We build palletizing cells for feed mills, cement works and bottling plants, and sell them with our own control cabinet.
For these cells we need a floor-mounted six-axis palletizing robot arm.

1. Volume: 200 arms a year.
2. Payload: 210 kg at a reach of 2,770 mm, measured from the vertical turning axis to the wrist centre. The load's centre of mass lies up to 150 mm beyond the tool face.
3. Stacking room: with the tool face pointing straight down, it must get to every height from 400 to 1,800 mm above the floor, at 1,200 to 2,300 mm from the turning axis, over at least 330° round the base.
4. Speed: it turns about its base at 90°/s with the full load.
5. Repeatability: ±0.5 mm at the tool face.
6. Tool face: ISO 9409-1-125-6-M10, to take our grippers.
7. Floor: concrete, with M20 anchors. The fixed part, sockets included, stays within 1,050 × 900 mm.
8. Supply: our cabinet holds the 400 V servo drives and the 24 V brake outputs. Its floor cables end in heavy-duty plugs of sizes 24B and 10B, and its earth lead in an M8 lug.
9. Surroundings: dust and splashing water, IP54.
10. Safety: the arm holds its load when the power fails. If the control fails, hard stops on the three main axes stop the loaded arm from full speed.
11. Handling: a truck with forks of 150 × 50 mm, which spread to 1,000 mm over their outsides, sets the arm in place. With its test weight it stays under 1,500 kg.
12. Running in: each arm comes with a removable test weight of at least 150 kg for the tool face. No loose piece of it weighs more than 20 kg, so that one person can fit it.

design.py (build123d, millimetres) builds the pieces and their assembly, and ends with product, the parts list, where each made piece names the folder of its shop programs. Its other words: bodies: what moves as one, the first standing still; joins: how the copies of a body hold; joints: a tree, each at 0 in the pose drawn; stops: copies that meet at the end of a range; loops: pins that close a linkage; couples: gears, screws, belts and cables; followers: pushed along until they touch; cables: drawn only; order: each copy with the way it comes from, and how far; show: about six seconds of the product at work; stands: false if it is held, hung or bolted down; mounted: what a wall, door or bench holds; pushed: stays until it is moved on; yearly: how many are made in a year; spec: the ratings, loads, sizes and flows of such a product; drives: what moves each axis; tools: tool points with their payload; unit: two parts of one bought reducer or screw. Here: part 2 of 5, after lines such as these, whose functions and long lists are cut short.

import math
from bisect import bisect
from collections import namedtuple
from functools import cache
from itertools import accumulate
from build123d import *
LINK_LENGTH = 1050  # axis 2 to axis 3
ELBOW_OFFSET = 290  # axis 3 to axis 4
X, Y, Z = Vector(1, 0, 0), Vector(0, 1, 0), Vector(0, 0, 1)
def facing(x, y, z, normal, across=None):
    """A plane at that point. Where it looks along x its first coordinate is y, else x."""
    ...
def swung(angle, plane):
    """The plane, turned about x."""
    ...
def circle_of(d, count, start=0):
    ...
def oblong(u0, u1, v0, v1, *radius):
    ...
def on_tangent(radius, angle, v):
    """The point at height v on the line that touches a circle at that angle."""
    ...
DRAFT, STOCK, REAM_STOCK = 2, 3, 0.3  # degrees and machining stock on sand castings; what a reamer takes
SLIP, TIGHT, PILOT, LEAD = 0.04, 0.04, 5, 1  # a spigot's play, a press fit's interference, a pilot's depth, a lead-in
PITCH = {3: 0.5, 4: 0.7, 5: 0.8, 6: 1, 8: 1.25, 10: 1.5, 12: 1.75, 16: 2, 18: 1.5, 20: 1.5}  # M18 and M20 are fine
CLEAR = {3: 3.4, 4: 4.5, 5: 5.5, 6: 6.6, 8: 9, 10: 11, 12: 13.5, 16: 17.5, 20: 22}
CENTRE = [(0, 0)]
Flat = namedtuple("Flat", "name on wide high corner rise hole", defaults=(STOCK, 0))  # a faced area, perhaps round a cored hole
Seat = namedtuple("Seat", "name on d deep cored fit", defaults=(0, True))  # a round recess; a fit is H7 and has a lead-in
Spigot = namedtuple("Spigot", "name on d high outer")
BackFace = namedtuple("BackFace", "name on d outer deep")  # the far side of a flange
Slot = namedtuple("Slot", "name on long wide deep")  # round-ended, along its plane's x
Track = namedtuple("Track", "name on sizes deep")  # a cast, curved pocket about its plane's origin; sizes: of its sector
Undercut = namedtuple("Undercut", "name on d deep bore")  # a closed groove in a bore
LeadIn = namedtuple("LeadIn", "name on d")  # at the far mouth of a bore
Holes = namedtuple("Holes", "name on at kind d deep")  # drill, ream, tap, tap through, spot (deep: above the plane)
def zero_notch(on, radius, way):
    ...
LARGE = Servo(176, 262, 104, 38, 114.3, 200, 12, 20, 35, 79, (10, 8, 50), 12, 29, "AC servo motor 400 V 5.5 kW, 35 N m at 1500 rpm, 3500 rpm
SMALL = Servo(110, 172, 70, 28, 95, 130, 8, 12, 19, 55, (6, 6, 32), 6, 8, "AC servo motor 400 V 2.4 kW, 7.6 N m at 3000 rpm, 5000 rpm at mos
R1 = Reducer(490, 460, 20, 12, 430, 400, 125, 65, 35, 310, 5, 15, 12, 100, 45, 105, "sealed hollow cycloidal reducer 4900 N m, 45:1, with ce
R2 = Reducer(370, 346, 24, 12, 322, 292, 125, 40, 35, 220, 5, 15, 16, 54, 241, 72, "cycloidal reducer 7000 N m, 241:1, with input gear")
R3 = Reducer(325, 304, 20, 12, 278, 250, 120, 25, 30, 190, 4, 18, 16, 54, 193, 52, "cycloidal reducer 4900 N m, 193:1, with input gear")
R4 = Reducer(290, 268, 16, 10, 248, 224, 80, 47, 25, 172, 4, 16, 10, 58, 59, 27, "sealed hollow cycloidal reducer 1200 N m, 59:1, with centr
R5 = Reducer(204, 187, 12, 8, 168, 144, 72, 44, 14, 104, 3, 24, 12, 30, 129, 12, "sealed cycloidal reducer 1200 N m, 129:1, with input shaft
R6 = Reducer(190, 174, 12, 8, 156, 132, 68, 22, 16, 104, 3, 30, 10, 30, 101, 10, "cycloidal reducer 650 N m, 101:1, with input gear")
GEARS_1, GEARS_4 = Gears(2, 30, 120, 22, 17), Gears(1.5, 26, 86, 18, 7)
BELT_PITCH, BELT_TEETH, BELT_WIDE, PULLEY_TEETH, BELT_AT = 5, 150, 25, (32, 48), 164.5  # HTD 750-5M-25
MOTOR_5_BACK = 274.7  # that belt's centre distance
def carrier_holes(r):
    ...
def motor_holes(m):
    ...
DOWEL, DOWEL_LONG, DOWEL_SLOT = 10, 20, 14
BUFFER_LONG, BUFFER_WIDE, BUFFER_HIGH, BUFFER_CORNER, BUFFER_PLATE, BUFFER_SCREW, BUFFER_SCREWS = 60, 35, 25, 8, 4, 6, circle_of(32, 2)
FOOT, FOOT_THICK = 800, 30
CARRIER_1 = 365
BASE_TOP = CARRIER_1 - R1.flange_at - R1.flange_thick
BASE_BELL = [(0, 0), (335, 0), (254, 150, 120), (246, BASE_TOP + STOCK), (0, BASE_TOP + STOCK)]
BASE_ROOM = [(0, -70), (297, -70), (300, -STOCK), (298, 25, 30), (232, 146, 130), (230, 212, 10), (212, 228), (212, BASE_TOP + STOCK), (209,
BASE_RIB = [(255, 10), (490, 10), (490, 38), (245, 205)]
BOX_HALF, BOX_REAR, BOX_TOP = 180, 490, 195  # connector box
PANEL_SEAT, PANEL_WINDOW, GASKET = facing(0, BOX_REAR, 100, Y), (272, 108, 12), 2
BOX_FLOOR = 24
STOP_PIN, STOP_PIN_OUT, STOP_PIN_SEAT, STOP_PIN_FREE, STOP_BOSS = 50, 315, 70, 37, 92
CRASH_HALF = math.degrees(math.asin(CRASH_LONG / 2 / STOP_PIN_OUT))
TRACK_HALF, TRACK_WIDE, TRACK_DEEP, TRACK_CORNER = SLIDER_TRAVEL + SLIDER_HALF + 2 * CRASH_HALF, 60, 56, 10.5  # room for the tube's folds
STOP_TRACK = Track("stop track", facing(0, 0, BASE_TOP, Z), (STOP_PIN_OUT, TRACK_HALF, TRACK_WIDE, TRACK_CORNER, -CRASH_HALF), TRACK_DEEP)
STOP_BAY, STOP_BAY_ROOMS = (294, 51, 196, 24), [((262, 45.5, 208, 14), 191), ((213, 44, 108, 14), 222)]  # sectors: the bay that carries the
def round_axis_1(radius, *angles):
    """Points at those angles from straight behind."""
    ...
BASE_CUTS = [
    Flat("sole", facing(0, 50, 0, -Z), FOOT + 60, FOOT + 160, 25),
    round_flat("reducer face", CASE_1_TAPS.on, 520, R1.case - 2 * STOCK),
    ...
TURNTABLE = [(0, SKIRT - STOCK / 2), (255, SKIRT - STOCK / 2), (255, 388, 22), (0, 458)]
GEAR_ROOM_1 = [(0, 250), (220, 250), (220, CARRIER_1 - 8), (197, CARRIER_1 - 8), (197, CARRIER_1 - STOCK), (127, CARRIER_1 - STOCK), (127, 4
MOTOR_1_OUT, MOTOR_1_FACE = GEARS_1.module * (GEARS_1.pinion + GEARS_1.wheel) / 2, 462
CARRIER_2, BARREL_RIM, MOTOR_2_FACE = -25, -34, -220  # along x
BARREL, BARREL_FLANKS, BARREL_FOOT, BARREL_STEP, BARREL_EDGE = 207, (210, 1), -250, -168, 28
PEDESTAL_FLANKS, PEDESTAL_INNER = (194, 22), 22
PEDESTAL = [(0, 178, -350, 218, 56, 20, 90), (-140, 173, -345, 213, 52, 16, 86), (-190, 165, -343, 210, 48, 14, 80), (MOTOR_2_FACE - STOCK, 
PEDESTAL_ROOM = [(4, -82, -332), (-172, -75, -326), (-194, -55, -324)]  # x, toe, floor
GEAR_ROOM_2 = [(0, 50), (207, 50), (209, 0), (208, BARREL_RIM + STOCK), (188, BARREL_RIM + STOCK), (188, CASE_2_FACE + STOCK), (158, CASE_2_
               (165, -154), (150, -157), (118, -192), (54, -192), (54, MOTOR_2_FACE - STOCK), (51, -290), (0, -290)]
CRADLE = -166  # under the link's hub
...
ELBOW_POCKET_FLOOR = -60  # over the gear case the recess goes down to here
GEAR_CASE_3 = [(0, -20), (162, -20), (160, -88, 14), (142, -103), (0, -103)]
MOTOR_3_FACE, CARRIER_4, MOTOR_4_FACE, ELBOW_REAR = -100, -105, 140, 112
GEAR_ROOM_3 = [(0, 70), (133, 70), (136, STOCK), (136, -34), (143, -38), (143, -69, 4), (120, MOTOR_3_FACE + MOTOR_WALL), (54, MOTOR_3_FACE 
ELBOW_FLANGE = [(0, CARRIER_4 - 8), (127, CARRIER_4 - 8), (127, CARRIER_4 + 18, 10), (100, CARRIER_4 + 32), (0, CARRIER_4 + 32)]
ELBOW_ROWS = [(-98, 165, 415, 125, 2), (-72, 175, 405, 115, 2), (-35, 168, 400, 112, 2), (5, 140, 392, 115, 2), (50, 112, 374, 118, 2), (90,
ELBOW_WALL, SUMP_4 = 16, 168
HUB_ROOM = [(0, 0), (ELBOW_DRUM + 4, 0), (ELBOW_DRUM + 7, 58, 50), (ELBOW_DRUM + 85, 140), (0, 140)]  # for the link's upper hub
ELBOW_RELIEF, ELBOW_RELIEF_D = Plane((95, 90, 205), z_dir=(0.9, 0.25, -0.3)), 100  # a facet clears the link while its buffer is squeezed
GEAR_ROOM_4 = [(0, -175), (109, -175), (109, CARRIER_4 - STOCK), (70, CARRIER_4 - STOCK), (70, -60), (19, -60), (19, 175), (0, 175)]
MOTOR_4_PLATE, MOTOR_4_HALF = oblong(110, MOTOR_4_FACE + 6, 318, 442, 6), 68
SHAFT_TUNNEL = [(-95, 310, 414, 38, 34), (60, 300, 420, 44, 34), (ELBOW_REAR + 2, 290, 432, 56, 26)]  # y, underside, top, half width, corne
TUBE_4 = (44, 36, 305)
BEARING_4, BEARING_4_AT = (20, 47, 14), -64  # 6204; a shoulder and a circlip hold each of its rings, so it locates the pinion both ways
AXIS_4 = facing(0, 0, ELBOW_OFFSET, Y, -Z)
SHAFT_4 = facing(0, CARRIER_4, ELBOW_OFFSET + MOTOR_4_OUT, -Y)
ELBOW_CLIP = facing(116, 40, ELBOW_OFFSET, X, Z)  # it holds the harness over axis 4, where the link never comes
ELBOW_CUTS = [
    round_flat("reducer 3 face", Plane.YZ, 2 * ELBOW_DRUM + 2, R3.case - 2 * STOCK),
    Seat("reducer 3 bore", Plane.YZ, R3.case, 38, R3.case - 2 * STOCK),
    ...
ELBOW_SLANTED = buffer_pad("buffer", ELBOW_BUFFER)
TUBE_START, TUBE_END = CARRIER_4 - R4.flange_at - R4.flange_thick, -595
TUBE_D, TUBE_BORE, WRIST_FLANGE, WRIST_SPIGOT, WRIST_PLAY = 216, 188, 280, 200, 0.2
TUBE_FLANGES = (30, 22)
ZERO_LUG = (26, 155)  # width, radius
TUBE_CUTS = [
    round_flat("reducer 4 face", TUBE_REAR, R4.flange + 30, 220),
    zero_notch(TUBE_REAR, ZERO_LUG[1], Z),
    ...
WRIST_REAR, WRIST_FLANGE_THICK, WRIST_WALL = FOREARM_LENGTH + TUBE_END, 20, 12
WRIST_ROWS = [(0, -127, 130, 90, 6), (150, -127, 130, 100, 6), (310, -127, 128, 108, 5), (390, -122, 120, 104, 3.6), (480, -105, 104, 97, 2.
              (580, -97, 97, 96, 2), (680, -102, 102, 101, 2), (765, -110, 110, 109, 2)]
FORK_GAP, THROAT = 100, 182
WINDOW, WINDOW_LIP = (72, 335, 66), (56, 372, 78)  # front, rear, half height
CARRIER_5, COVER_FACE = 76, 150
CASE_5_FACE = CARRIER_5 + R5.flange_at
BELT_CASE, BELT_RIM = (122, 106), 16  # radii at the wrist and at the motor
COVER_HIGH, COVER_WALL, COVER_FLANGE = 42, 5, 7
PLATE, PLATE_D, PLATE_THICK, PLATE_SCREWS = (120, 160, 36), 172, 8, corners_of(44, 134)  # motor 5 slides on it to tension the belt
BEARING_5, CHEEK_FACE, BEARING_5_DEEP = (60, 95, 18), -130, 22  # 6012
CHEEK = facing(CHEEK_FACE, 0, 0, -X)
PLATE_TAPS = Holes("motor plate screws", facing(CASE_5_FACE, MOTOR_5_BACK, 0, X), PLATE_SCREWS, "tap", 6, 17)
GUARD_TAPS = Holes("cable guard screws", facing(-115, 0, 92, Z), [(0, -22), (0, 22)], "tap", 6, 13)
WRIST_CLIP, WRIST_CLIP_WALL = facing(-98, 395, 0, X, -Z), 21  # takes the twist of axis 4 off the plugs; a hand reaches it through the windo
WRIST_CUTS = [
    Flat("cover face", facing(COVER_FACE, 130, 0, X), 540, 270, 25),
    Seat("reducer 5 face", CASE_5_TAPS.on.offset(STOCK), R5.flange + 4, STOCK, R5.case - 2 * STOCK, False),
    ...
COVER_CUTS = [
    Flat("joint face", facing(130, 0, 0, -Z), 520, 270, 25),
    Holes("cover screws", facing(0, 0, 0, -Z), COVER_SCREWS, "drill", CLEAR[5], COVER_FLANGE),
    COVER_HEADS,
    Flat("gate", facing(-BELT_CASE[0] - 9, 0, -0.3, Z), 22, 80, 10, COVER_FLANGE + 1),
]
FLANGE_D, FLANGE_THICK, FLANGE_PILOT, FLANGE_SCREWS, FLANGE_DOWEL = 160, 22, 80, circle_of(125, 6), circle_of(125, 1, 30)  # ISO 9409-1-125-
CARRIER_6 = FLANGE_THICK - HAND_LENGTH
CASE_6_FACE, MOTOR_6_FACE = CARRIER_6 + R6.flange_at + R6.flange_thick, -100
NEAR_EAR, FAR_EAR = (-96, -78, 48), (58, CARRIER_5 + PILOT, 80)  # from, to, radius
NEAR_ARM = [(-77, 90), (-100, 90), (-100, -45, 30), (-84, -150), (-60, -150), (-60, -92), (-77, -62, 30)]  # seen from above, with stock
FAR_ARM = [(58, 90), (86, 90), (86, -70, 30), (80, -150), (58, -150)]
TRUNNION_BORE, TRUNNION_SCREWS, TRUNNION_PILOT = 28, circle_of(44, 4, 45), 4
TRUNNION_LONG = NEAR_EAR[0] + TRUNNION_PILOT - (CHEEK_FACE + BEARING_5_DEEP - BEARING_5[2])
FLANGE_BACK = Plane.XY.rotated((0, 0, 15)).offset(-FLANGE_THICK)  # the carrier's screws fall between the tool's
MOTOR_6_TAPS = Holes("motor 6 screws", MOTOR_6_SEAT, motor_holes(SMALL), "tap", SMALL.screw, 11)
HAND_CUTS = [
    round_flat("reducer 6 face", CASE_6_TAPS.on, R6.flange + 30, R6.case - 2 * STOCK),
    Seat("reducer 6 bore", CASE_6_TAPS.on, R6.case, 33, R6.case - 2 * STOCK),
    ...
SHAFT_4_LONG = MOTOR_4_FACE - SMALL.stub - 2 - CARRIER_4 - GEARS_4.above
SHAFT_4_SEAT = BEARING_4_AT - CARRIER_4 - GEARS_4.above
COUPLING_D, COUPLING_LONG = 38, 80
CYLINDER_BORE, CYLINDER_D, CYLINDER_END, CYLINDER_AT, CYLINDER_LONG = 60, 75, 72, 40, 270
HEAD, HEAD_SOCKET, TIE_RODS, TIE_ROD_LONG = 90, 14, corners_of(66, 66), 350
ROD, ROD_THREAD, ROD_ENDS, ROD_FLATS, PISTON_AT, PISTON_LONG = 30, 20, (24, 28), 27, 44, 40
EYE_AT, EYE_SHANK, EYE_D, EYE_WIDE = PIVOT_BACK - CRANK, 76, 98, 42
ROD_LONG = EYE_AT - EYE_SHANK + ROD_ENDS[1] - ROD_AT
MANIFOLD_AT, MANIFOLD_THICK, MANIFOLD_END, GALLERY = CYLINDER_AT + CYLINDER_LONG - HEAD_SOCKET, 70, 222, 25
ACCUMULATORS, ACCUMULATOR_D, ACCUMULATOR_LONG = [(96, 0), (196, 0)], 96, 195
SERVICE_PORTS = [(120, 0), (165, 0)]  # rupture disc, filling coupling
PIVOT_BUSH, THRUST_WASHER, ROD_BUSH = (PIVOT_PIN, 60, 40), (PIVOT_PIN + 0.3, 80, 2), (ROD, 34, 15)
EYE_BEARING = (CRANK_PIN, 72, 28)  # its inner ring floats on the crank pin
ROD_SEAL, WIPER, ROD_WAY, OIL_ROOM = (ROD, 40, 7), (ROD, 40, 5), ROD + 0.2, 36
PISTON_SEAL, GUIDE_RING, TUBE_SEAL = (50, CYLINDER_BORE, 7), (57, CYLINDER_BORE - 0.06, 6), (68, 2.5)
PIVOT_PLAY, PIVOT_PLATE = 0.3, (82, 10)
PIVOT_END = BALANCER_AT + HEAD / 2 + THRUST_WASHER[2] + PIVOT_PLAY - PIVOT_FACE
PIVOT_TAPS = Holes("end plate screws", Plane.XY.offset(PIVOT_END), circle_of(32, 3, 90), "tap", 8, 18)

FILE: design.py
PIVOT_PLATE_CUTS = [Holes("screws", Plane.XY.offset(PIVOT_PLATE[1]), PIVOT_TAPS.at, "drill", CLEAR[PIVOT_TAPS.d], PIVOT_PLATE[1])]
HEAD_FACE, MANIFOLD_FACE = facing(0, 0, CYLINDER_AT + HEAD_SOCKET, Z), facing(0, 0, 0, -Z)
REAR_HEAD_CUTS = [
    Seat("tube socket", HEAD_FACE, CYLINDER_END, HEAD_SOCKET),
    Holes("tie rods", HEAD_FACE, TIE_RODS, "tap", 12, 26),
    Holes("vent", HEAD_FACE.offset(-HEAD_SOCKET), [(0, -27)], "drill", 4, 7),
    Holes("vent outlet", facing(0, -HEAD / 2, CYLINDER_AT - 6, -Y), CENTRE, "drill", 4, 19),
    Seat("pivot bore", facing(HEAD / 2, 0, 0, X), PIVOT_BUSH[1], HEAD + 0.5),
]
ROD_SEAL_GROOVE = Undercut("rod seal groove", Plane.XY.offset(OIL_ROOM + 11), ROD_SEAL[1], ROD_SEAL[2] + 1, ROD_WAY)
MANIFOLD_CUTS = [
    Seat("tube socket", MANIFOLD_FACE, CYLINDER_END, HEAD_SOCKET),
    Seat("oil room", MANIFOLD_FACE.offset(-HEAD_SOCKET), 52, OIL_ROOM - HEAD_SOCKET, 0, False),
    Holes("rod way", MANIFOLD_FACE.offset(-OIL_ROOM), CENTRE, "ream", ROD_WAY, MANIFOLD_THICK - OIL_ROOM),
    Holes("tie rods", MANIFOLD_FACE, TIE_RODS, "drill", CLEAR[12], MANIFOLD_THICK),
    Holes("accumulator ports", MANIFOLD_FACE, ACCUMULATORS, "tap", 18, 14),
    Seat("wiper", Plane.XY.offset(MANIFOLD_THICK), WIPER[1], WIPER[2], ROD_WAY),
    Seat("guide bush", Plane.XY.offset(MANIFOLD_THICK - WIPER[2]), ROD_BUSH[1], ROD_BUSH[2], ROD_WAY),
    ROD_SEAL_GROOVE,
    Holes("service ports", Plane.XY.offset(MANIFOLD_THICK), SERVICE_PORTS, "tap", 18, 14),
    Holes("service ways", Plane.XY.offset(MANIFOLD_THICK), SERVICE_PORTS, "drill", 8, MANIFOLD_THICK - GALLERY),
    Holes("oil gallery", facing(MANIFOLD_END, 0, GALLERY, X), CENTRE, "drill", 18.5, MANIFOLD_END - 20),
    Holes("gauge port", facing(MANIFOLD_END, 0, GALLERY, X), CENTRE, "tap", 20, 14),
]
CRANK_PIN_CUTS = [Holes("screws", Plane.XY.offset(CRANK_HEAD[1]), CRANK_TAPS.at, "drill", CLEAR[6], CRANK_HEAD[1])]
PISTON_TAP = Holes("rod thread", Plane.XY.offset(PISTON_LONG), CENTRE, "tap", ROD_THREAD, ROD_ENDS[0] + 3)  # blind, so no oil passes it
PISTON_SPANNER = Holes("pin spanner", facing(0, 0, 0, -Z), circle_of(38, 4), "drill", 6, 8)
PISTON_ROD_CUTS = [Flat("spanner flat", facing(side * ROD_FLATS / 2, 0, ROD_LONG - ROD_ENDS[1] - 10, X * side), 40, 12, 6, 2) for side in (1, -1)]
EYE_TAP = Holes("rod thread", facing(0, 0, -EYE_SHANK, -Z), CENTRE, "tap", ROD_THREAD, ROD_ENDS[1] + 3)
EYE_GROOVE = Undercut("circlip groove", Plane.YZ.offset(EYE_BEARING[2] / 2 + 2.65), 75, 2.65, EYE_BEARING[1])
ROD_EYE_CUTS = [
    Seat("shoulder", Plane.YZ.offset(EYE_WIDE / 2), EYE_BEARING[1] - 7, EYE_WIDE + 0.5, 0, False),
    Seat("bearing bore", Plane.YZ.offset(EYE_WIDE / 2), EYE_BEARING[1] - TIGHT / 2, (EYE_WIDE + EYE_BEARING[2]) / 2, EYE_BEARING[1] - 7),
    EYE_GROOVE,
    EYE_TAP,
]

# ---------------------------------------------------------------- test weight, on the tool face
WEIGHT_D, WEIGHT_DISC, WEIGHT_DISCS, WEIGHT_AT = 230, 50, 5, 140  # discs on each side
BAR, BAR_LONG, WEB, ADAPTER_D, ADAPTER_THICK, COLLAR = 32, 1260, 20, 148, 20, (56, 24)
WEB_SCREWS = [(0, v) for v in (-52, 0, 52)]
BAR_AXIS = facing(0, 0, WEIGHT_AT, X)
ADAPTER_CUTS = [
    Holes("flange screws", Plane.XY.offset(ADAPTER_THICK), FLANGE_SCREWS, "drill", CLEAR[10], ADAPTER_THICK),
    Holes("flange screw heads", Plane.XY.offset(9), FLANGE_SCREWS, "spot", 18, ADAPTER_THICK - 9),
    Holes("web screw heads", facing(0, 0, 12, -Z), WEB_SCREWS, "spot", 20, 12 + PILOT),
    Holes("web screws", facing(0, 0, 12, -Z), WEB_SCREWS, "drill", CLEAR[12], ADAPTER_THICK - 12),
    Holes("dowel", facing(0, 0, 0, -Z), flipped(FLANGE_DOWEL), "ream", DOWEL, 11),
]
WEB_CUTS = [Holes("web screws", facing(0, 0, ADAPTER_THICK, -Z), WEB_SCREWS, "tap", 12, 26)]
COLLAR_TAPS = [Holes("set screw", Plane((x, y, COLLAR[1] / 2), x_dir=Z, z_dir=(x, y, 0)), CENTRE, "tap through", 10, 14) for x, y in circle_of(COLLAR[0], 3, 70)]
FLANGE_HEADS = Holes("carrier 6 screw heads", FLANGE_BACK.offset(11), carrier_holes(R6), "spot", 17.5, 11)
FLANGE_CUTS = [
    Holes("tool screws", Plane.XY, FLANGE_SCREWS, "tap", 10, 15),
    Holes("tool dowel", Plane.XY, FLANGE_DOWEL, "ream", DOWEL, DOWEL_LONG / 2),
    FLANGE_HEADS,
    Holes("carrier 6 screws", FLANGE_HEADS.on, carrier_holes(R6), "drill", CLEAR[R6.bolt], FLANGE_THICK - 11),
    zero_notch(Plane.XY, FLANGE_D / 2, Y),
    dowel_slot(FLANGE_BACK.offset(FLANGE_THICK), R6, through=FLANGE_THICK + 1),
]
TRUNNION_COLLAR = (70, 5)
TRUNNION_CUTS = [Holes("screws", Plane.XY.offset(TRUNNION_LONG + TRUNNION_COLLAR[1]), TRUNNION_SCREWS, "drill", CLEAR[6], TRUNNION_LONG + TRUNNION_COLLAR[1])]
FORK_CUTS = [
    Holes("screws", facing(0, 0, 0, -Z), FORK_SCREWS, "drill", CLEAR[16], FORK_POCKET[2] + 1),
    Holes("key way in", Plane.XY.offset(FORK_POCKET[0]), FORK_SCREWS, "drill", 25, FORK_POCKET[2] + 1),
]

# ---------------------------------------------------------------- how motors and reducers are coupled
HOLLOW = {R1: (TUBE_1[0], GEARS_1), R4: (TUBE_4[0], GEARS_4)}  # driven by a pinion on their centre gear
DIRECT = {R2: (LARGE, CARRIER_2 - MOTOR_2_FACE), R3: (LARGE, CARRIER_3 - MOTOR_3_FACE), R6: (SMALL, MOTOR_6_FACE - CARRIER_6)}  # coaxial: motor, its distance from the output face
SUN_TOP = {R2: 16, R3: 16, R5: 8, R6: 8}
FACE_SEALED = (*DIRECT, R5)  # an O-ring closes their spur gears' recess
BOLTED_THROUGH = SEALED = (R1, R4, R5)  # their rear end looks into a dry room, and has a lip seal of its own
STUB_5, STUB_END = facing(0, 0, CARRIER_5 - CASE_5_FACE, -Z), SMALL._replace(key=(6, 6, 20))  # reducer 5's input shaft ends like its motor's, with a shorter key
# Reducer 5 is its own gear room: a lip seal closes it at the input shaft, and its filler and drain are sunk in the carrier's back, under the belt
INPUT_SEAL_5, PLUGS_5_CIRCLE, PLUGS_5_SUNK, PLUGS_5_WALL = (R5.bore, 40, 5), 100, 6, 18
PLUGS_5 = [facing(u, v, PLUGS_5_SUNK - R5.length, -Z) for u, v in circle_of(PLUGS_5_CIRCLE, 3, 60)[1:]]
PULLEY_END = CASE_5_FACE + SMALL.stub + 0.5
PULLEY_HUBS = dict(zip(PULLEY_TEETH, (CASE_5_FACE + 4, CARRIER_5 + R5.length + 2)))
PLATE_CUTS = [
    Seat("motor 5 bore", facing(0, 0, 0, -Z), SMALL.spigot, PLATE_THICK + 0.5, SMALL.spigot - 3),
    Holes("motor 5 screws", facing(0, 0, 0, -Z), motor_holes(SMALL), "tap through", SMALL.screw, PLATE_THICK),
]


# ================================================================ modelling helpers
def outline(corners, plane=Plane.XY):
    """A sketch from corners (u, v) or (u, v, radius)."""
    points = [c[:2] for c in corners]
    if sum(a[0] * b[1] - b[0] * a[1] for a, b in zip(points, points[1:] + points[:1])) < 0:
        points.reverse()
    with BuildSketch(plane) as drawn:
        Polygon(*points, align=None)
        for u, v, radius in (c for c in corners if len(c) == 3):
            fillet(drawn.vertices().sort_by_distance((u, v, 0))[0], radius)
    return drawn.sketch


def sector(radius, half, wide, corner, skew=0):
    """A stretch of a ring, half degrees on each side of y. Its ends are radial, or turned outward by skew."""
    ends = [Vector(round_axis_1(radius, side * half)[0]) + Vector(round_axis_1(out, side * (half + skew))[0]) for side, out in ((1, -wide), (1, 2 * radius), (-1, 2 * radius), (-1, -wide))]
    with BuildSketch() as stretch:
        Circle(radius + wide / 2)
        Circle(radius - wide / 2, mode=Mode.SUBTRACT)
        add(outline([(p.X, p.Y) for p in ends]), mode=Mode.INTERSECT)
        fillet(stretch.vertices(), corner)
    return stretch.sketch


def side_view(seat, out, corners):
    """Corners (along out, along the seat's normal) as seen along x."""
    return [(*tuple(seat.origin + out * u + seat.z_dir * v)[1:], *radius) for u, v, *radius in corners]


def belt_outline(r0, r1, span, plane=Plane.XY):
    """A sketch round two circles, one at the origin and one at span along u."""
    s = (r0 - r1) / span
    c = math.sqrt(1 - s * s)
    with BuildSketch(plane) as drawn:
        with BuildLine():
            ThreePointArc((r0 * s, r0 * c), (-r0, 0), (r0 * s, -r0 * c))
            Line((r0 * s, -r0 * c), (span + r1 * s, -r1 * c))
            ThreePointArc((span + r1 * s, -r1 * c), (span + r1, 0), (span + r1 * s, r1 * c))
            Line((span + r1 * s, r1 * c), (r0 * s, r0 * c))
        make_face()
    return drawn.sketch


def turned(profile, plane=Plane.XY, mode=Mode.ADD):
    """Revolves corners (radius, height) about the plane's normal."""
    through = Plane(plane.origin, x_dir=plane.x_dir, z_dir=-plane.y_dir)
    revolve(outline(profile, through), Axis(plane.origin, plane.z_dir), mode=mode)


def ring(bore, d, z0, z1, plane=Plane.XY, mode=Mode.ADD):
    turned(oblong(bore / 2, d / 2, z0, z1), plane, mode)


def hooded(radius, front, rear, corners):
    """A sketch: an arc over the origin between those angles, and corners under it."""
    ends = [circle_of(2 * radius, 1, angle)[0] for angle in (front, rear)]
    with BuildSketch() as drawn:
        with BuildLine():
            Polyline(ends[0], *(c[:2] for c in corners), ends[1])
            ThreePointArc(ends[1], (0, radius), ends[0])
        make_face()
        for u, v, corner in corners:
            fillet(drawn.vertices().sort_by_distance((u, v, 0))[0], corner)
    return drawn.sketch


def drafted(shape, plane, ahead, behind, edge=0):
    """A block from corners or a sketch, that tapers away from the parting plane on both sides, with rounded ends."""
    face = (plane * (outline(shape) if isinstance(shape, list) else shape)).face()
    with BuildPart() as block:
        for way, depth in ((plane.z_dir, ahead), (-plane.z_dir, behind)):
            if depth:
                extrude(face if face.normal_at().dot(way) > 0 else -face, depth, taper=DRAFT)
                if edge and depth > edge:
                    fillet(block.faces().sort_by(Axis(plane.origin, way))[-1].edges(), edge)
    return block.part


def box_section(x, y0, y1, half_high, radius, slope):
    """The outline across X at x, with round corners. Both halves lean in from the parting by slope."""
    lean = slope * half_high
    corners = [(y0, 0), (y0 + lean, -half_high, radius), (y1 - lean, -half_high, radius), (y1, 0), (y1 - lean, half_high, radius), (y0 + lean, half_high, radius)]
    return outline(corners, Plane.YZ.offset(x)).wire()


def section(x, y0, y1, half_high, n, slope):
    """The outline across X at x. n: 2 an ellipse, 6 nearly square. Both halves lean in from the parting by slope."""
    y, half, edges = (y0 + y1) / 2, (y1 - y0) / 2, []
    for high in (half_high, -half_high):
        lean = min(slope * half_high, 0.6 * half)
        turns = [k * math.pi / 400 for k in range(401)]
        rise = [abs(math.sin(t)) ** (2 / n) if 0 < k < 400 else 0 for k, t in enumerate(turns)]
        fine = [Vector(x, y + (half - lean * r) * math.copysign(abs(math.cos(t)) ** (2 / n), math.cos(t)), high * r) for t, r in zip(turns, rise)]
        run = [0, *accumulate((b - a).length for a, b in zip(fine, fine[1:]))]
        spots = [(bisect(run, s := run[-1] * k / 24) - 1, s) for k in range(1, 24)]
        points = [fine[0], *(fine[i] + (fine[i + 1] - fine[i]) * ((s - run[i]) / (run[i + 1] - run[i])) for i, s in spots), fine[-1]]
        ways = [Vector(0, -lean, way * high).normalized() * (run[-1] / 24) for way in (1, -1)]
        edges.append(Edge.make_spline(points, ways, parameters=list(range(25)), scale=False))
    return Wire(edges)


def even(rows, count=30):
    """Rows at even steps, on curves that pass through the given ones and never overshoot them."""
    steps = [math.hypot(b[0] - a[0], max(abs(v - u) for u, v in zip(a[1:4], b[1:4]))) for a, b in zip(rows, rows[1:])]
    rates = [[(v - u) / h for u, v in zip(a, b)] for a, b, h in zip(rows, rows[1:], steps)]
    slopes = [rates[0], *([2 * p * q / (p + q) if p * q > 0 else 0 for p, q in zip(a, b)] for a, b in zip(rates, rates[1:])), rates[-1]]
    out = []
    for i in range(count):
        s, k = i * sum(steps) / (count - 1), 0
        while k < len(steps) - 1 and s > steps[k]:
            s, k = s - steps[k], k + 1
        t, h = s / steps[k], steps[k]
        out.append([(1 + 2 * t) * (1 - t) ** 2 * a + t * (1 - t) ** 2 * h * p + t * t * (3 - 2 * t) * b + t * t * (t - 1) * h * q for a, b, p, q in zip(rows[k], rows[k + 1], slopes[k], slopes[k + 1])])
    return out


def body(rows, at, across=section, count=30):
    """A smooth solid along the plane's X through rows (x, y0, y1, half height, n or radius), parted on that plane."""
    return Solid.make_loft([at * across(*row, math.tan(math.radians(DRAFT))) for row in even(rows, count)])


def blend(part, radius):
    """Fillets the edges where the last feature met the part."""
    fillet(part.edges(Select.NEW), radius)


def cutter(cut):
    """The room that one machined feature leaves, about its own plane."""
    with BuildPart() as room:
        if isinstance(cut, Flat):
            if cut.corner * 2 == cut.wide:
                ring(0, cut.wide, 0, cut.rise + 0.5)
            else:
                extrude(outline(oblong(-cut.wide / 2, cut.wide / 2, -cut.high / 2, cut.high / 2, cut.corner)), cut.rise + 0.5)
        elif isinstance(cut, Seat):
            r = cut.d / 2
            turned([(0, -cut.deep), (r, -cut.deep), *([(r, -LEAD), (r + LEAD, 0)] if cut.fit else [(r, 0)]), (0, 0)])
        elif isinstance(cut, Spigot):
            r = cut.d / 2
            turned([(r, 0), (cut.outer / 2, 0), (cut.outer / 2, cut.high), (r - LEAD, cut.high), (r, cut.high - LEAD)])
        elif isinstance(cut, BackFace):
            ring(cut.d, cut.outer + 10, -cut.deep, 0)
        elif isinstance(cut, Undercut):
            ring(0, cut.d, -cut.deep, 0)
        elif isinstance(cut, LeadIn):
            turned([(0, -2 * LEAD), (cut.d / 2 - LEAD, -2 * LEAD), (cut.d / 2 + LEAD, 0), (0, 0)])
        elif isinstance(cut, Track):
            extrude(sector(*cut.sizes), cut.deep, dir=-Z)
        elif isinstance(cut, Slot):
            with BuildSketch():
                SlotOverall(cut.long, cut.wide)
            extrude(amount=-cut.deep)
        elif cut.kind == "spot":
            ring(0, cut.d, 0, cut.deep)
        elif cut.kind in ("tap", "ream"):  # the drill goes deeper
            less, past = (PITCH[cut.d], 2 * PITCH[cut.d]) if cut.kind == "tap" else (REAM_STOCK, 1)
            core, floor = (cut.d - less) / 2, -cut.deep - past
            turned([(0, floor), (core, floor), (core, -cut.deep), (cut.d / 2, -cut.deep), (cut.d / 2, 0), (0, 0)])
        else:
            ring(0, cut.d, -cut.deep, 0)
    return room.part


def machine(cuts):
    """Takes the machined features out of the part that is being built."""
    for cut in cuts:
        room = cutter(cut)
        add([cut.on.location * Pos(*p) * room for p in getattr(cut, "at", CENTRE)], mode=Mode.SUBTRACT)


# ================================================================ castings: outer body with its stock, cores, machining
ALONG_Y = facing(0, 0, 0, Y)
LINK_PARTING = Plane((0, 0, 0), x_dir=Z, z_dir=Y)
ELBOW_PARTING = Plane((0, 0, 0), x_dir=Y, z_dir=X)
WRIST_PARTING = Plane((0, 0, 0), x_dir=Y, z_dir=-Z)


@cache
def base_skin():
    parting = Plane.XY.offset(-STOCK)
    with BuildPart() as skin:
        add(drafted(oblong(-FOOT / 2, FOOT / 2, -FOOT / 2, FOOT / 2, 70), parting, FOOT_THICK + STOCK, 0, 6))
        turned(BASE_BELL)
        blend(skin, 20)
        add(drafted(oblong(-BOX_HALF, BOX_HALF, 100, BOX_REAR + 30, 12), parting, BOX_TOP + STOCK, 0, 10))
        blend(skin, 8)
        extrude(sector(*STOP_BAY), BASE_TOP + STOCK, taper=DRAFT)
        extrude(STOP_TRACK.on.offset(STOCK) * sector(STOP_PIN_OUT, TRACK_HALF - 0.6, TRACK_WIDE - 2 * STOCK, TRACK_CORNER - 2, -CRASH_HALF), -TRACK_DEEP, taper=DRAFT, mode=Mode.SUBTRACT)
        for angle in range(45, 360, 90):  # ribs to the corners
            (r0, low), (r1, _), (_, toe), (r2, top) = BASE_RIB
            loft([outline(oblong(200, r, -half, half, 6), Plane.XY.rotated((0, 0, angle)).offset(z)) for r, half, z in ((r1 + 4, 15, low), (r1, 14, toe), (r2, 9, top))], ruled=True)
    return skin.part


@cache
def base_cores():
    with BuildPart() as core:
        turned(BASE_ROOM)
        extrude(outline(oblong(-156, 156, -78, PANEL_SEAT.origin.Z - BOX_FLOOR, 14), PANEL_SEAT.offset(-20)), -380)
        for room, top in STOP_BAY_ROOMS:
            extrude(Pos(0, 0, BOX_FLOOR) * sector(*room), top - BOX_FLOOR)
        with BuildSketch(PANEL_SEAT.offset(-22)):
            RectangleRounded(*PANEL_WINDOW)
        extrude(amount=30)
        extrude(outline([(-215, 100 + STOCK), (215, 100 + STOCK), (205, -115), (-205, -115)], PANEL_SEAT.offset(STOCK)), 70)  # rear print, down to the parting
        extrude(outline([(BOX_REAR + 72, -5), (BOX_REAR + 90, -5), (BOX_REAR + 90, 230), (BOX_REAR + 62, 230)], Plane.YZ), 230, both=True, mode=Mode.SUBTRACT)
    return [core.part]


def make_base():
    with BuildPart() as base:
        add(base_skin())
        add(base_cores(), mode=Mode.SUBTRACT)
        machine(BASE_CUTS)
    return base.part


def shoulder():
    """The pedestal, and the barrel that runs out into its slanted front."""
    front, rear = PEDESTAL_FLANKS
    rows, sections = even(PEDESTAL, 10), []
    for _, radius, low, back, toe, heel, bend in rows:
        high, _ = on_tangent(radius, 90 - rear, back)
        sections.append(hooded(radius, front, rear, [(*on_tangent(radius, front, low), toe), (back, low, heel), (back, high, bend)]))
    with BuildPart() as wall:
        loft([AXIS_2.offset(x) * sketch for (x, *_), sketch in zip(rows, sections)])
        fillet(wall.faces().sort_by(Axis.X)[0].edges(), 8)
        add(drafted(hooded(BARREL, *BARREL_FLANKS, [(*on_tangent(BARREL, angle, BARREL_FOOT), 30) for angle in BARREL_FLANKS]), AXIS_2, 0, -BARREL_STEP, BARREL_EDGE))
        blend(wall, 16)
        add(drafted(sections[0], AXIS_2, PEDESTAL_INNER, 0, 12))
        for panel in PANELS:
            extrude(outline(panel, AXIS_2.offset(PEDESTAL[-1][0])), PANEL_DEEP, taper=25, mode=Mode.SUBTRACT)
    return wall.part


@cache
def stop_lugs():
    return [drafted(side_view(seat, -seat.y_dir, STOP_LUG), Plane.YZ.offset(STOP_AT + BUFFER_LONG / 2), 0, BUFFER_LONG + 6) for seat in STOP_SEATS]


@cache
def column_skin():
    with BuildPart() as skin:
        add(shoulder())
        with BuildPart(mode=Mode.PRIVATE) as table:
            turned(TURNTABLE)
            add(drafted(oblong(FORK_AT[0] - 92, FORK_AT[0] + 92, FORK_AT[1] - 44, FORK_AT[1] + 44, 26), Plane.YZ, FORK_LUG + STOCK, FORK_LUG + STOCK))
            blend(table, 8)
            add(drafted(oblong(-122, 104, 380, MOTOR_1_FACE + 10, 12), Plane.YZ, 60, 244, 3))  # motor 1 and the cable tube
            blend(table, 8)
            add(drafted(PIVOT_ARM, Plane.YZ, 37, 15, 12))
            blend(table, 4)
        add(table.part)
        for ends, parting, mode in ((44, 48, Mode.ADD), (PIVOT_PIN / 2 - STOCK, PIVOT_PIN / 2 - STOCK - 2, Mode.SUBTRACT)):  # the pivot's boss and its cast hole
            turned([(0, -PIVOT_SEAT - STOCK), (ends, -PIVOT_SEAT - STOCK), (parting, -PIVOT_FACE), (ends, STOCK), (0, STOCK)], PIVOT, mode)
        turned([(0, 2), (STOP_BOSS / 2, 2), (STOP_BOSS / 2, -STOP_PIN_SEAT - 10, 10), (0, -STOP_PIN_SEAT - 16)], STOP_PIN_FACE)
        add(stop_lugs())
    return skin.part


@cache
def column_cores():
    with BuildPart() as lower:
        turned(GEAR_ROOM_1)
        ring(0, 74, CARRIER_1 - 20, 420, facing(-MOTOR_1_OUT, 0, 0, Z))
        extrude(outline(oblong(-MOTOR_1_OUT - 60, 48, -60, 60, 42), Plane.XY.offset(398)), MOTOR_1_FACE - 22 - 398)
        extrude(outline(oblong(-MOTOR_1_OUT - 72, -60, -70, 80, 16), Plane.XY.offset(398)), 30)
    well = Plane.YZ.offset(DRAIN_WELL_AT)
    with BuildPart() as upper:
        extrude(outline(DRAIN_WELL, well), -DRAIN_WELL_WIDE)
        add(drafted(oblong(-262, 262, CRADLE, 140, 20), AXIS_2, 40, -BARREL_RIM - STOCK))  # its print also forms the ends of the stop lugs
        add(stop_lugs(), mode=Mode.SUBTRACT)
        turned(GEAR_ROOM_2, AXIS_2)
    with BuildPart() as dry:
        loft([outline([(toe, floor, 34), (196, floor, 8), (196, -150, 30), (176, -100), (toe - 57, -100)], AXIS_2.offset(x)) for x, toe, floor in PEDESTAL_ROOM], ruled=True)
        turned([(0, 300), (242, 300), (242, 398, 15), (160, 402), (140, 426), (0, 426)], mode=Mode.SUBTRACT)
        turned([(0, 70), (226, 70), (226, -48), (206, -56), (206, -112), (184, -140), (184, -200), (0, -200)], AXIS_2, Mode.SUBTRACT)
        extrude(outline(oblong(-262, 262, CRADLE - 16, 140), AXIS_2.offset(BARREL_RIM - 14)), 80, mode=Mode.SUBTRACT)
        extrude(outline(DRAIN_WELL_WALL, well.offset(16)), -2 * DRAIN_WELL_WIDE, mode=Mode.SUBTRACT)
        turned([(0, 0), (STOP_BOSS / 2 + 2, 0), (STOP_BOSS / 2 + 2, -STOP_PIN_SEAT - 14, 10), (22, -STOP_PIN_SEAT - 18, 6), (22, -130), (0, -130)], STOP_PIN_FACE, Mode.SUBTRACT)  # a post from floor to roof
        for port in PEDESTAL_PORTS:
            turned([(0, 0), (21, 0), (18, 70), (0, 70)], port)
    with BuildPart() as pin:
        ring(0, STOP_PIN - 10, -STOP_PIN_SEAT - 2, 70, STOP_PIN_FACE)
    return [lower.part, upper.part, dry.part, pin.part]


def make_column():
    with BuildPart() as column:
        add(column_skin())
        add(column_cores(), mode=Mode.SUBTRACT)
        machine(COLUMN_CUTS + COLUMN_SLANTED)
    return column.part


def stop_wedge():
    """Each flank lies on a buffer's face where axis 2 meets it. Beside the buffers, a broad foot joins it to the hub and the link's wall."""
    low, end, foot = STOP_RADIUS - BUFFER_WIDE / 2, STOP_AT - BUFFER_LONG / 2 - 1, STOP_AT + BUFFER_LONG / 2 + 4
    tip, root = WEDGE_BACK
    with BuildPart() as wedge:
        add(drafted([(low, 0), (low, end, 4), (tip, end, 10), (root, 0)], LINK_PARTING, 30, 50))
        for angle, seat in zip(SHOULDER_STOPS, (FRONT_STOP, REAR_STOP)):
            split(bisect_by=swung(-angle, seat.offset(BUFFER_HIGH)))
        add(drafted([(180, foot), (root + 10, foot, 10), (root + 26, 44), (180, 30)], LINK_PARTING, *WEDGE_FOOT, 8))
        blend(wedge, 3)
    return wedge.part


def stop_block():
    """It carries the link's buffer; its slanted front lies on the face of the elbow's buffer where axis 3 meets it."""
    front = swung(ELBOW_STOPS[0], ELBOW_BUFFER.offset(BUFFER_HIGH))
    with BuildPart() as block:
        add(drafted(oblong(*LINK_BLOCK[2:], *LINK_BLOCK[:2], 8), LINK_PARTING, 0, 126))
        split(bisect_by=Plane(Pos(0, 0, LINK_LENGTH) * front.location))
        ring(0, 2 * UPPER_HUB - 8, -40, 40, AXIS_3, Mode.SUBTRACT)
        ring(2 * LINK_BLOCK_RADIUS, 600, -40, 140, AXIS_3, Mode.SUBTRACT)
        split(bisect_by=LINK_BLOCK_ROOT)
    return block.part


def buffer_room():
    """What lies between the block's seat and the parting is formed by the upper hub's core."""
    with BuildPart() as room:
        add(drafted(oblong(LINK_BLOCK[2] - 2, LINK_BLOCK[3], LINK_BLOCK[0] - 2, ELBOW_STOP_AT + BUFFER_LONG / 2 + 8, 4), LINK_PARTING, 0, -LINK_BUFFER.origin.Y - STOCK))
        ring(0, 2 * UPPER_HUB, ELBOW_SEAM - STOCK, 60, AXIS_3, Mode.SUBTRACT)
    return room.part


@cache
def link_skin():
    with BuildPart() as skin:
        add(body([(z, x0, x1, half, min(LINK_CORNER, (x1 - x0) / 3)) for z, x0, x1, half in LINK_ROWS], LINK_PARTING, box_section, 22))
        extrude(outline([(0, -49), (230, -41), (230, -60), (-230, -60), (-230, -41)], Plane.YZ), 300, mode=Mode.SUBTRACT)  # draft on its lower end
        turned([(0, CARRIER_2 - 7), (LOWER_HUB, CARRIER_2 - 7), (LOWER_HUB, 14, 12), (150, 40), (0, 46)], Plane.YZ)
        turned([(0, ELBOW_SEAM - STOCK), (UPPER_HUB, ELBOW_SEAM - STOCK), (UPPER_HUB, CARRIER_3 + 3, 20), (128, 104), (0, 126)], AXIS_3)
        add(stop_wedge())
        extrude(outline(oblong(-90, 90, -LINK_SCOOP_LONG, 0), LINK_SCOOP), 30, taper=-25, mode=Mode.SUBTRACT)
        add(drafted(oblong(-48, 48, 18, CRANK_FACE + 14, 24), LINK_PARTING, CRANK + 44, 0, 12))  # the balancer's boss
        add(stop_block())
        for pad in LINK_PADS:
            turned([(0, -26), (LINK_PAD / 2 + 6, -26), (LINK_PAD / 2, 0), (0, 1.5)], pad)
    return skin.part

@cache
def link_cores():
    with BuildPart() as core:
        add(body([(z, x0 + LINK_WALL, x1 - LINK_WALL, half - LINK_WALL, LINK_CORNER - 10) for z, x0, x1, half in LINK_ROWS[2:10]], LINK_PARTING, box_section, 14))
        extrude(outline(oblong(-90, 90, -LINK_SCOOP_LONG, LINK_WALL), LINK_SCOOP.offset(-LINK_WALL)), 40, mode=Mode.SUBTRACT)
        ring(0, 360, 0, 300, Plane.YZ, Mode.SUBTRACT)
        ring(0, 256, 0, 300, AXIS_3, Mode.SUBTRACT)
        turned([(0, LOWER_SEAT + 2), (165, LOWER_SEAT + 2, 34), (165, 300), (0, 300)], Plane.YZ)  # wells for the screws
        turned([(0, UPPER_SEAT + 2), (113, UPPER_SEAT + 2, 6), (113, 320), (0, 320)], AXIS_3)
        ring(0, 110, 130, 220, facing(115, 0, 0, Z))  # windows that carry the core
        ring(0, 84, 890, 965, facing(160, 0, 0, Z))
        x, z, d = CORE_HOLE
        turned([(0, 120), (d / 2 + 3, 120), (d / 2 - 2, 240), (0, 240)], facing(x, 0, z, -Y))
        add(drafted(oblong(-85, 85, BALANCER_AT - CLEVIS / 2, BALANCER_AT + CLEVIS / 2, 16), LINK_PARTING, 270, 0))  # clevis for the rod eye
        extrude(belt_outline(CRANK_HEAD[0] / 2 + 10, CRANK_HEAD[0] / 2 + 3, CRANK, Plane.YZ.offset(CRANK_FACE + STOCK)), 70)  # room for the crank pin's head
    hubs = []
    for hub, r in ((HUB_2, R2), (HUB_3, R3)):  # short cores form the hubs' recesses
        with BuildPart() as cover:
            inner, pilot = r.bolt_circle / 2 - 24, r.carrier / 2 - STOCK
            turned([(0, -HUB_RECESS), (inner - 10, -HUB_RECESS, 8), (inner, STOCK), (pilot, STOCK), (pilot, 45), (0, 45)], hub)
            if r is R3:
                floor, rim = CARRIER_3 - PILOT - STOCK, ELBOW_SEAM - STOCK
                turned([(0, floor), (SHROUD_BORE / 2 - 2, floor), (SHROUD_BORE / 2, floor - 2), (SHROUD_BORE / 2, rim), (UPPER_HUB, rim), (UPPER_HUB + 5, rim - 2), (UPPER_HUB + 5, -45), (0, -45)], AXIS_3)
                add(buffer_room())
        hubs.append(cover.part)
    return [core.part, *hubs]


def make_link_arm():
    with BuildPart() as link:
        add(link_skin())
        add(link_cores(), mode=Mode.SUBTRACT)
        machine(LINK_CUTS)
    return link.part


def elbow_outline(less=0):
    with BuildSketch() as side:
        Circle(ELBOW_DRUM)
        add(outline(ELBOW_NECK))
        for (y, _), radius in zip(ELBOW_NECK, ELBOW_WAIST):
            fillet(side.vertices().sort_by_distance((y, math.sqrt(ELBOW_DRUM ** 2 - y ** 2), 0))[0], radius)
        if less:
            offset(amount=-less)
    return side.sketch


def elbow_shell():
    with BuildPart() as shell:
        add(drafted(elbow_outline(), Plane.YZ, 0, ELBOW_FLANK))
        extrude(shell.faces().sort_by(Axis.X)[0], 140 - ELBOW_FLANK, taper=ELBOW_LEAN)
        fillet(shell.edges().filter_by_position(Axis.X, -ELBOW_FLANK - 0.1, -ELBOW_FLANK + 0.1), 50)
        with BuildSketch(Plane.ZX.rotated((0, 0, -ELBOW_CROWN_FALL))):
            with BuildLine():
                ThreePointArc(*ELBOW_CROWN)
                Polyline(ELBOW_CROWN[-1], (ELBOW_CROWN[-1][0], -200), (ELBOW_CROWN[0][0], -200), ELBOW_CROWN[0])
            make_face()
        extrude(amount=200, both=True, mode=Mode.SUBTRACT)
        blend(shell, 10)
        with BuildPart(mode=Mode.PRIVATE) as recess:
            add(drafted(elbow_outline(ELBOW_RIM), Plane.YZ.offset(-140), 140 + ELBOW_POCKET_FLOOR, 0, 10))
        add(recess.part, mode=Mode.SUBTRACT)
        blend(shell, 4)
        turned(GEAR_CASE_3, Plane.YZ)
    return shell.part


@cache
def elbow_skin():
    with BuildPart() as skin:
        add(body(ELBOW_ROWS, ELBOW_PARTING, count=14))
        for side in (1, -1):
            split(bisect_by=Plane(Y * ELBOW_BACK, z_dir=-Y.rotate(Axis.Z, side * DRAFT)))
        add(body(SHAFT_TUNNEL, ELBOW_PARTING, box_section, 6))
        turned(ELBOW_FLANGE, AXIS_4)
        add(drafted(MOTOR_4_PLATE, Plane.YZ, MOTOR_4_HALF, MOTOR_4_HALF, 3))
        add(elbow_shell())
        add(drafted(oblong(26, 54, ELBOW_OFFSET - 14, ELBOW_OFFSET + 44, 12), Plane.YZ.offset(70), ELBOW_CLIP.origin.X + STOCK - 70, 0))  # the harness clip's pad
        back = swung(-ELBOW_STOPS[1], Plane(Pos(0, 0, -LINK_LENGTH) * LINK_BUFFER.offset(LINK_BUFFER_HIGH).location))
        for seat, lug in zip((ELBOW_BUFFER, back), ELBOW_LUGS):
            add(drafted(side_view(seat, seat.y_dir, lug), Plane.YZ, BUFFER_LONG / 2 + ELBOW_STOP_AT, BUFFER_LONG / 2 + ELBOW_STOP_AT))
        turned(HUB_ROOM, Plane.YZ, Mode.SUBTRACT)
        ring(0, ELBOW_RELIEF_D, 0, ELBOW_WALL, ELBOW_RELIEF, Mode.SUBTRACT)
        ring(0, 2 * ELBOW_DRUM - 2, 0, STOCK, Plane.YZ)
    return skin.part


@cache
def elbow_cores():
    with BuildPart() as lower:
        turned(GEAR_ROOM_3, Plane.YZ)
    with BuildPart() as upper:
        add(body([(y, low + ELBOW_WALL, top - ELBOW_WALL, half - ELBOW_WALL - 1, n) for y, low, top, half, n in ELBOW_ROWS[1:6]], ELBOW_PARTING, count=8))
        turned([(r and r + ELBOW_WALL, x or -ELBOW_WALL) for r, x, *_ in HUB_ROOM], Plane.YZ, Mode.SUBTRACT)
        split(bisect_by=Plane.XY.offset(SUMP_4))
        turned(GEAR_ROOM_4, AXIS_4)
        ring(0, 70, -62, -33, SHAFT_4, Mode.SUBTRACT)  # the bearing's boss
        ring(0, 46, -225, -62, SHAFT_4)
        extrude(outline(oblong(-20, 70, ELBOW_OFFSET, SHAFT_4.origin.Z), Plane.YZ), 16, both=True)
    return [lower.part, upper.part]


def make_elbow_housing():
    with BuildPart() as elbow:
        add(elbow_skin())
        add(elbow_cores(), mode=Mode.SUBTRACT)
        machine(ELBOW_CUTS + ELBOW_SLANTED)
    return elbow.part


@cache
def tube_skin():
    rear, front = TUBE_START - TUBE_FLANGES[0] - 1, TUBE_END + TUBE_FLANGES[1] - 2
    with BuildPart() as skin:
        turned([(0, TUBE_START + STOCK), (R4.flange / 2, TUBE_START + STOCK), (R4.flange / 2, rear), (TUBE_D / 2, rear - 8, 14), (TUBE_D / 2, front + 8, 12),
                (WRIST_FLANGE / 2, front, 4), (WRIST_FLANGE / 2, TUBE_END - STOCK), (0, TUBE_END - STOCK)], ALONG_Y)
        add(drafted(oblong(-ZERO_LUG[0] / 2, ZERO_LUG[0] / 2, rear + 3, TUBE_START + 2, 2), Plane.XY.offset(ZERO_LUG[1] - 20), 20, 0))
    return skin.part


@cache
def tube_cores():
    with BuildPart() as core:
        turned([(0, TUBE_START + 70), (118, TUBE_START + 70), (118, TUBE_START - 7), (TUBE_BORE / 2, TUBE_START - 7), (TUBE_BORE / 2, TUBE_END - 70), (0, TUBE_END - 70)], ALONG_Y)
    return [core.part]


def make_forearm_tube():
    with BuildPart() as tube:
        add(tube_skin())
        add(tube_cores(), mode=Mode.SUBTRACT)
        machine(TUBE_CUTS)
    return tube.part


@cache
def wrist_skin():
    _, near, far, high, n = WRIST_ROWS[0]
    nose = [(-high * math.cos(math.radians(a)), near, far, high * math.sin(math.radians(a)), n) for a in range(10, 90, 10)]
    flange = WRIST_REAR - WRIST_FLANGE_THICK - 1
    with BuildPart() as skin:
        add(body(nose + WRIST_ROWS, WRIST_PARTING))
        turned([(0, WRIST_REAR + 9), (104, WRIST_REAR + 9), (104, WRIST_REAR + STOCK), (WRIST_FLANGE / 2, WRIST_REAR + STOCK), (WRIST_FLANGE / 2, flange), (113, flange - 5.5, 6), (100, flange - 22), (0, flange - 22)], ALONG_Y)
        loft([belt_outline(BELT_CASE[0] - less, BELT_CASE[1] - less, MOTOR_5_BACK, Plane.YZ.offset(x)) for x, less in ((55, 45), (104, 0), (COVER_FACE + STOCK, 0))], ruled=True)
        blend(skin, 8)
        turned([(0, -20), (68, -20), (60, STOCK), (0, STOCK)], CHEEK)
        with BuildPart(mode=Mode.PRIVATE) as lip:
            front, rear, half = WINDOW_LIP
            extrude(outline(oblong(front, rear, -half, half, half - 2), Plane.YZ.offset(-90)), -50)
            extrude(outline([(-80, -90), (CHEEK_FACE + 4, -90), (CHEEK_FACE + 0.5, 0), (CHEEK_FACE + 4, 90), (-80, 90)], Plane.XZ), -400, mode=Mode.INTERSECT)
        add(lip.part)
        add(drafted(oblong(-129, -90, -40, 40, 8), Plane.XY, GUARD_TAPS.on.origin.Z + STOCK, 0))
        loft([outline(oblong(-FORK_GAP - more, FORK_GAP + more, -200, THROAT + more, 30), Plane.XY.offset(z)) for z, more in ((-130, 3), (0, 0), (130, 3))], ruled=True, mode=Mode.SUBTRACT)
    return skin.part


@cache
def wrist_cores():
    front, rear, half = WINDOW
    with BuildPart() as core:
        add(body([(y, max(near + WRIST_WALL, -112), min(far - WRIST_WALL, 104), high - WRIST_WALL, n) for y, near, far, high, n in WRIST_ROWS[1:-1]], WRIST_PARTING))
        turned([(0, 660), (80, 660), (92, 700), (92, 725, 40), (88, WRIST_REAR - 16), (80, WRIST_REAR - 4), (80, WRIST_REAR + 80), (0, WRIST_REAR + 80)], ALONG_Y)
        extrude(outline(oblong(front, rear, -half, half, half - 2), Plane.YZ.offset(-80)), -110)  # the side window
        extrude(belt_outline(BELT_CASE[0] - BELT_RIM, BELT_CASE[1] - BELT_RIM, MOTOR_5_BACK, Plane.YZ.offset(CASE_5_FACE + STOCK)), 80)
        extrude(outline(oblong(-71, 62, -58, 58, 8), PLATE_TAPS.on.offset(10)), -50)
        ring(0, R5.case - 2 * STOCK, 90, 130, Plane.YZ)
        ring(0, 86, -180, 110, Plane.YZ)
        extrude(outline(oblong(-14, 44, -14, 14, 8), WRIST_CLIP), -30, mode=Mode.SUBTRACT)
    return [core.part]


def make_wrist_housing():
    with BuildPart() as wrist:
        add(wrist_skin())
        add(wrist_cores(), mode=Mode.SUBTRACT)
        machine(WRIST_CUTS)
    return wrist.part


@cache
def cover_skin():
    wrist, motor = BELT_CASE
    with BuildPart() as skin:
        loft([belt_outline(wrist - less, motor - less, MOTOR_5_BACK, Plane.XY.offset(z)) for z, less in ((-STOCK, 0), (COVER_FLANGE, 0.5))])
        loft([belt_outline(wrist - less, motor - less, MOTOR_5_BACK, Plane.XY.offset(z)) for z, less in ((COVER_FLANGE, BELT_RIM), (COVER_HIGH, BELT_RIM + 12))])
        fillet(skin.faces().sort_by(Axis.Z)[-1].edges(), 12)
    return skin.part


@cache
def cover_cores():
    wrist, motor = BELT_CASE
    with BuildPart() as core:
        loft([belt_outline(wrist - less, motor - less, MOTOR_5_BACK, Plane.XY.offset(z)) for z, less in ((-35, BELT_RIM + 4), (-STOCK, BELT_RIM + 2), (COVER_HIGH - COVER_WALL, BELT_RIM + 16))], ruled=True)
        fillet(core.faces().sort_by(Axis.Z)[-1].edges(), 7)
    return [core.part]


def make_belt_cover():
    with BuildPart() as cover:
        add(cover_skin())
        add(cover_cores(), mode=Mode.SUBTRACT)
        machine(COVER_CUTS)
    return cover.part


@cache
def hand_skin():
    with BuildPart() as skin:
        turned([(0, MOTOR_6_FACE + STOCK), (47, MOTOR_6_FACE + STOCK), (R6.flange / 2, MOTOR_6_FACE - 12, 8), (R6.flange / 2, CASE_6_FACE - STOCK), (0, CASE_6_FACE - STOCK)], ALONG_Y)
        add(drafted(oblong(-68, 68, MOTOR_6_FACE - 20, MOTOR_6_FACE + 5, 4), Plane.XY, 60, 60))  # the motor's pad
        for plan, (_, _, radius) in ((NEAR_ARM, NEAR_EAR), (FAR_ARM, FAR_EAR)):
            with BuildPart(mode=Mode.PRIVATE) as arm:
                extrude(belt_outline(radius, 40, 108, facing(0, 0, 0, X, -Y)), 110, both=True)
                add(drafted(plan, Plane.XY, 90, 90), mode=Mode.INTERSECT)
            add(arm.part)
    return skin.part


@cache
def hand_cores():
    with BuildPart() as core:
        turned([(0, -48), (44, -48), (44, MOTOR_6_FACE - 18), (75, MOTOR_6_FACE - 18, 3), (75, -215), (0, -215)], ALONG_Y)
    return [core.part]


def make_swing_housing():
    with BuildPart() as hand:
        add(hand_skin())
        add(hand_cores(), mode=Mode.SUBTRACT)
        machine([*HAND_CUTS, MOTOR_6_TAPS])
    return hand.part


# ================================================================ turned, milled and sheet pieces
def stepped(*steps, bore=0, lead=LEAD):
    """The half section of a shaft: its first height, then (diameter, up to) for each step. Ends and shoulders are chamfered; a press seat is led in by a taper."""
    z, *steps = steps
    low, high, radii = z, steps[-1][1], [0, *(d / 2 for d, _ in steps), 0]
    corners = []
    for k, (d, to) in enumerate(steps):
        r = d / 2
        corners += [(r - lead, z), (r, z + lead)] if r - radii[k] > 2 * lead else [(r, z + 2 * (0 < r - radii[k] < 0.4))]
        corners += [(r, to - lead), (r - lead, to)] if r - radii[k + 2] > 2 * lead else [(r, to - 2 * (0 < r - radii[k + 2] < 0.4))]
        z = to
    r = bore / 2
    return corners + ([(r + lead, high), (r, high - lead), (r, low + lead), (r + lead, low)] if bore else [(0, high), (0, low)])


def tube_section(d, bore, long):
    """A cable tube: plain, then the seat that retaining compound bonds and seals, then the collar."""
    return stepped(-long, (d - 0.4, -24), (d - 0.1, 0), (d + 4, 4), bore=bore, lead=0.8)


Groove = namedtuple("Groove", "d at wide")
PINION_1 = stepped(0, (GEARS_1.module * (GEARS_1.pinion + 2), GEARS_1.wide), (50, LARGE.stub - 3), bore=LARGE.shaft)
DRIVE_SHAFT = stepped(0, (GEARS_4.module * (GEARS_4.pinion + 2), GEARS_4.wide), (26, SHAFT_4_SEAT), (BEARING_4[0] + 0.01, SHAFT_4_SEAT + 19), (SMALL.shaft - 0.02, SHAFT_4_LONG), lead=0.8)
DRIVE_SHAFT_GROOVES = [Groove(19, SHAFT_4_SEAT + BEARING_4[2], 1.3)]
COUPLING = stepped(0, (COUPLING_D, COUPLING_LONG), bore=SMALL.shaft)
TRUNNION = stepped(0, (BEARING_5[0] - 0.03, TRUNNION_LONG - BEARING_5[2]), (BEARING_5[0] + 0.01, TRUNNION_LONG), (TRUNNION_COLLAR[0], TRUNNION_LONG + TRUNNION_COLLAR[1]), bore=TRUNNION_BORE)
TOOL_FLANGE = [(0, -FLANGE_THICK), (R6.carrier / 2, -FLANGE_THICK), (R6.carrier / 2, LEAD - FLANGE_THICK - PILOT), (R6.carrier / 2 + LEAD, -FLANGE_THICK - PILOT),
               *stepped(-FLANGE_THICK - PILOT, (R6.carrier + 16, -16), (FLANGE_D, 0))[:-2], (FLANGE_PILOT / 2 + LEAD, 0), (FLANGE_PILOT / 2, -LEAD), (FLANGE_PILOT / 2, -8), (0, -8)]
PIVOT_PIN_SECTION = stepped(-PIVOT_SEAT - 6, (PIVOT_PIN + 7, -PIVOT_SEAT), (PIVOT_PIN + 0.06, -1), (PIVOT_PIN - 0.05, PIVOT_END))
PIVOT_PLATE_SECTION = stepped(0, PIVOT_PLATE)
CRANK_PIN_SECTION = stepped(1 - CRANK_DEEP, (CRANK_PIN - 0.02, 0), CRANK_HEAD)
STOP_PIN_SECTION = stepped(-STOP_PIN_SEAT, (STOP_PIN + 0.06, STOP_PIN_FREE))
CYLINDER = stepped(0, (CYLINDER_END - 0.06, HEAD_SOCKET + 2), (CYLINDER_D, CYLINDER_LONG - HEAD_SOCKET - 2), (CYLINDER_END - 0.06, CYLINDER_LONG), bore=CYLINDER_BORE)
CYLINDER_GROOVES = [Groove(68, z, 3.4) for z in (5, CYLINDER_LONG - 8.4)]
PISTON = stepped(0, (CYLINDER_BORE - 0.3, PISTON_LONG))
PISTON_GROOVES = [Groove(PISTON_SEAL[0], 16, PISTON_SEAL[2] + 1), *(Groove(GUIDE_RING[0], at, GUIDE_RING[2] + 0.2) for at in (4, 30))]
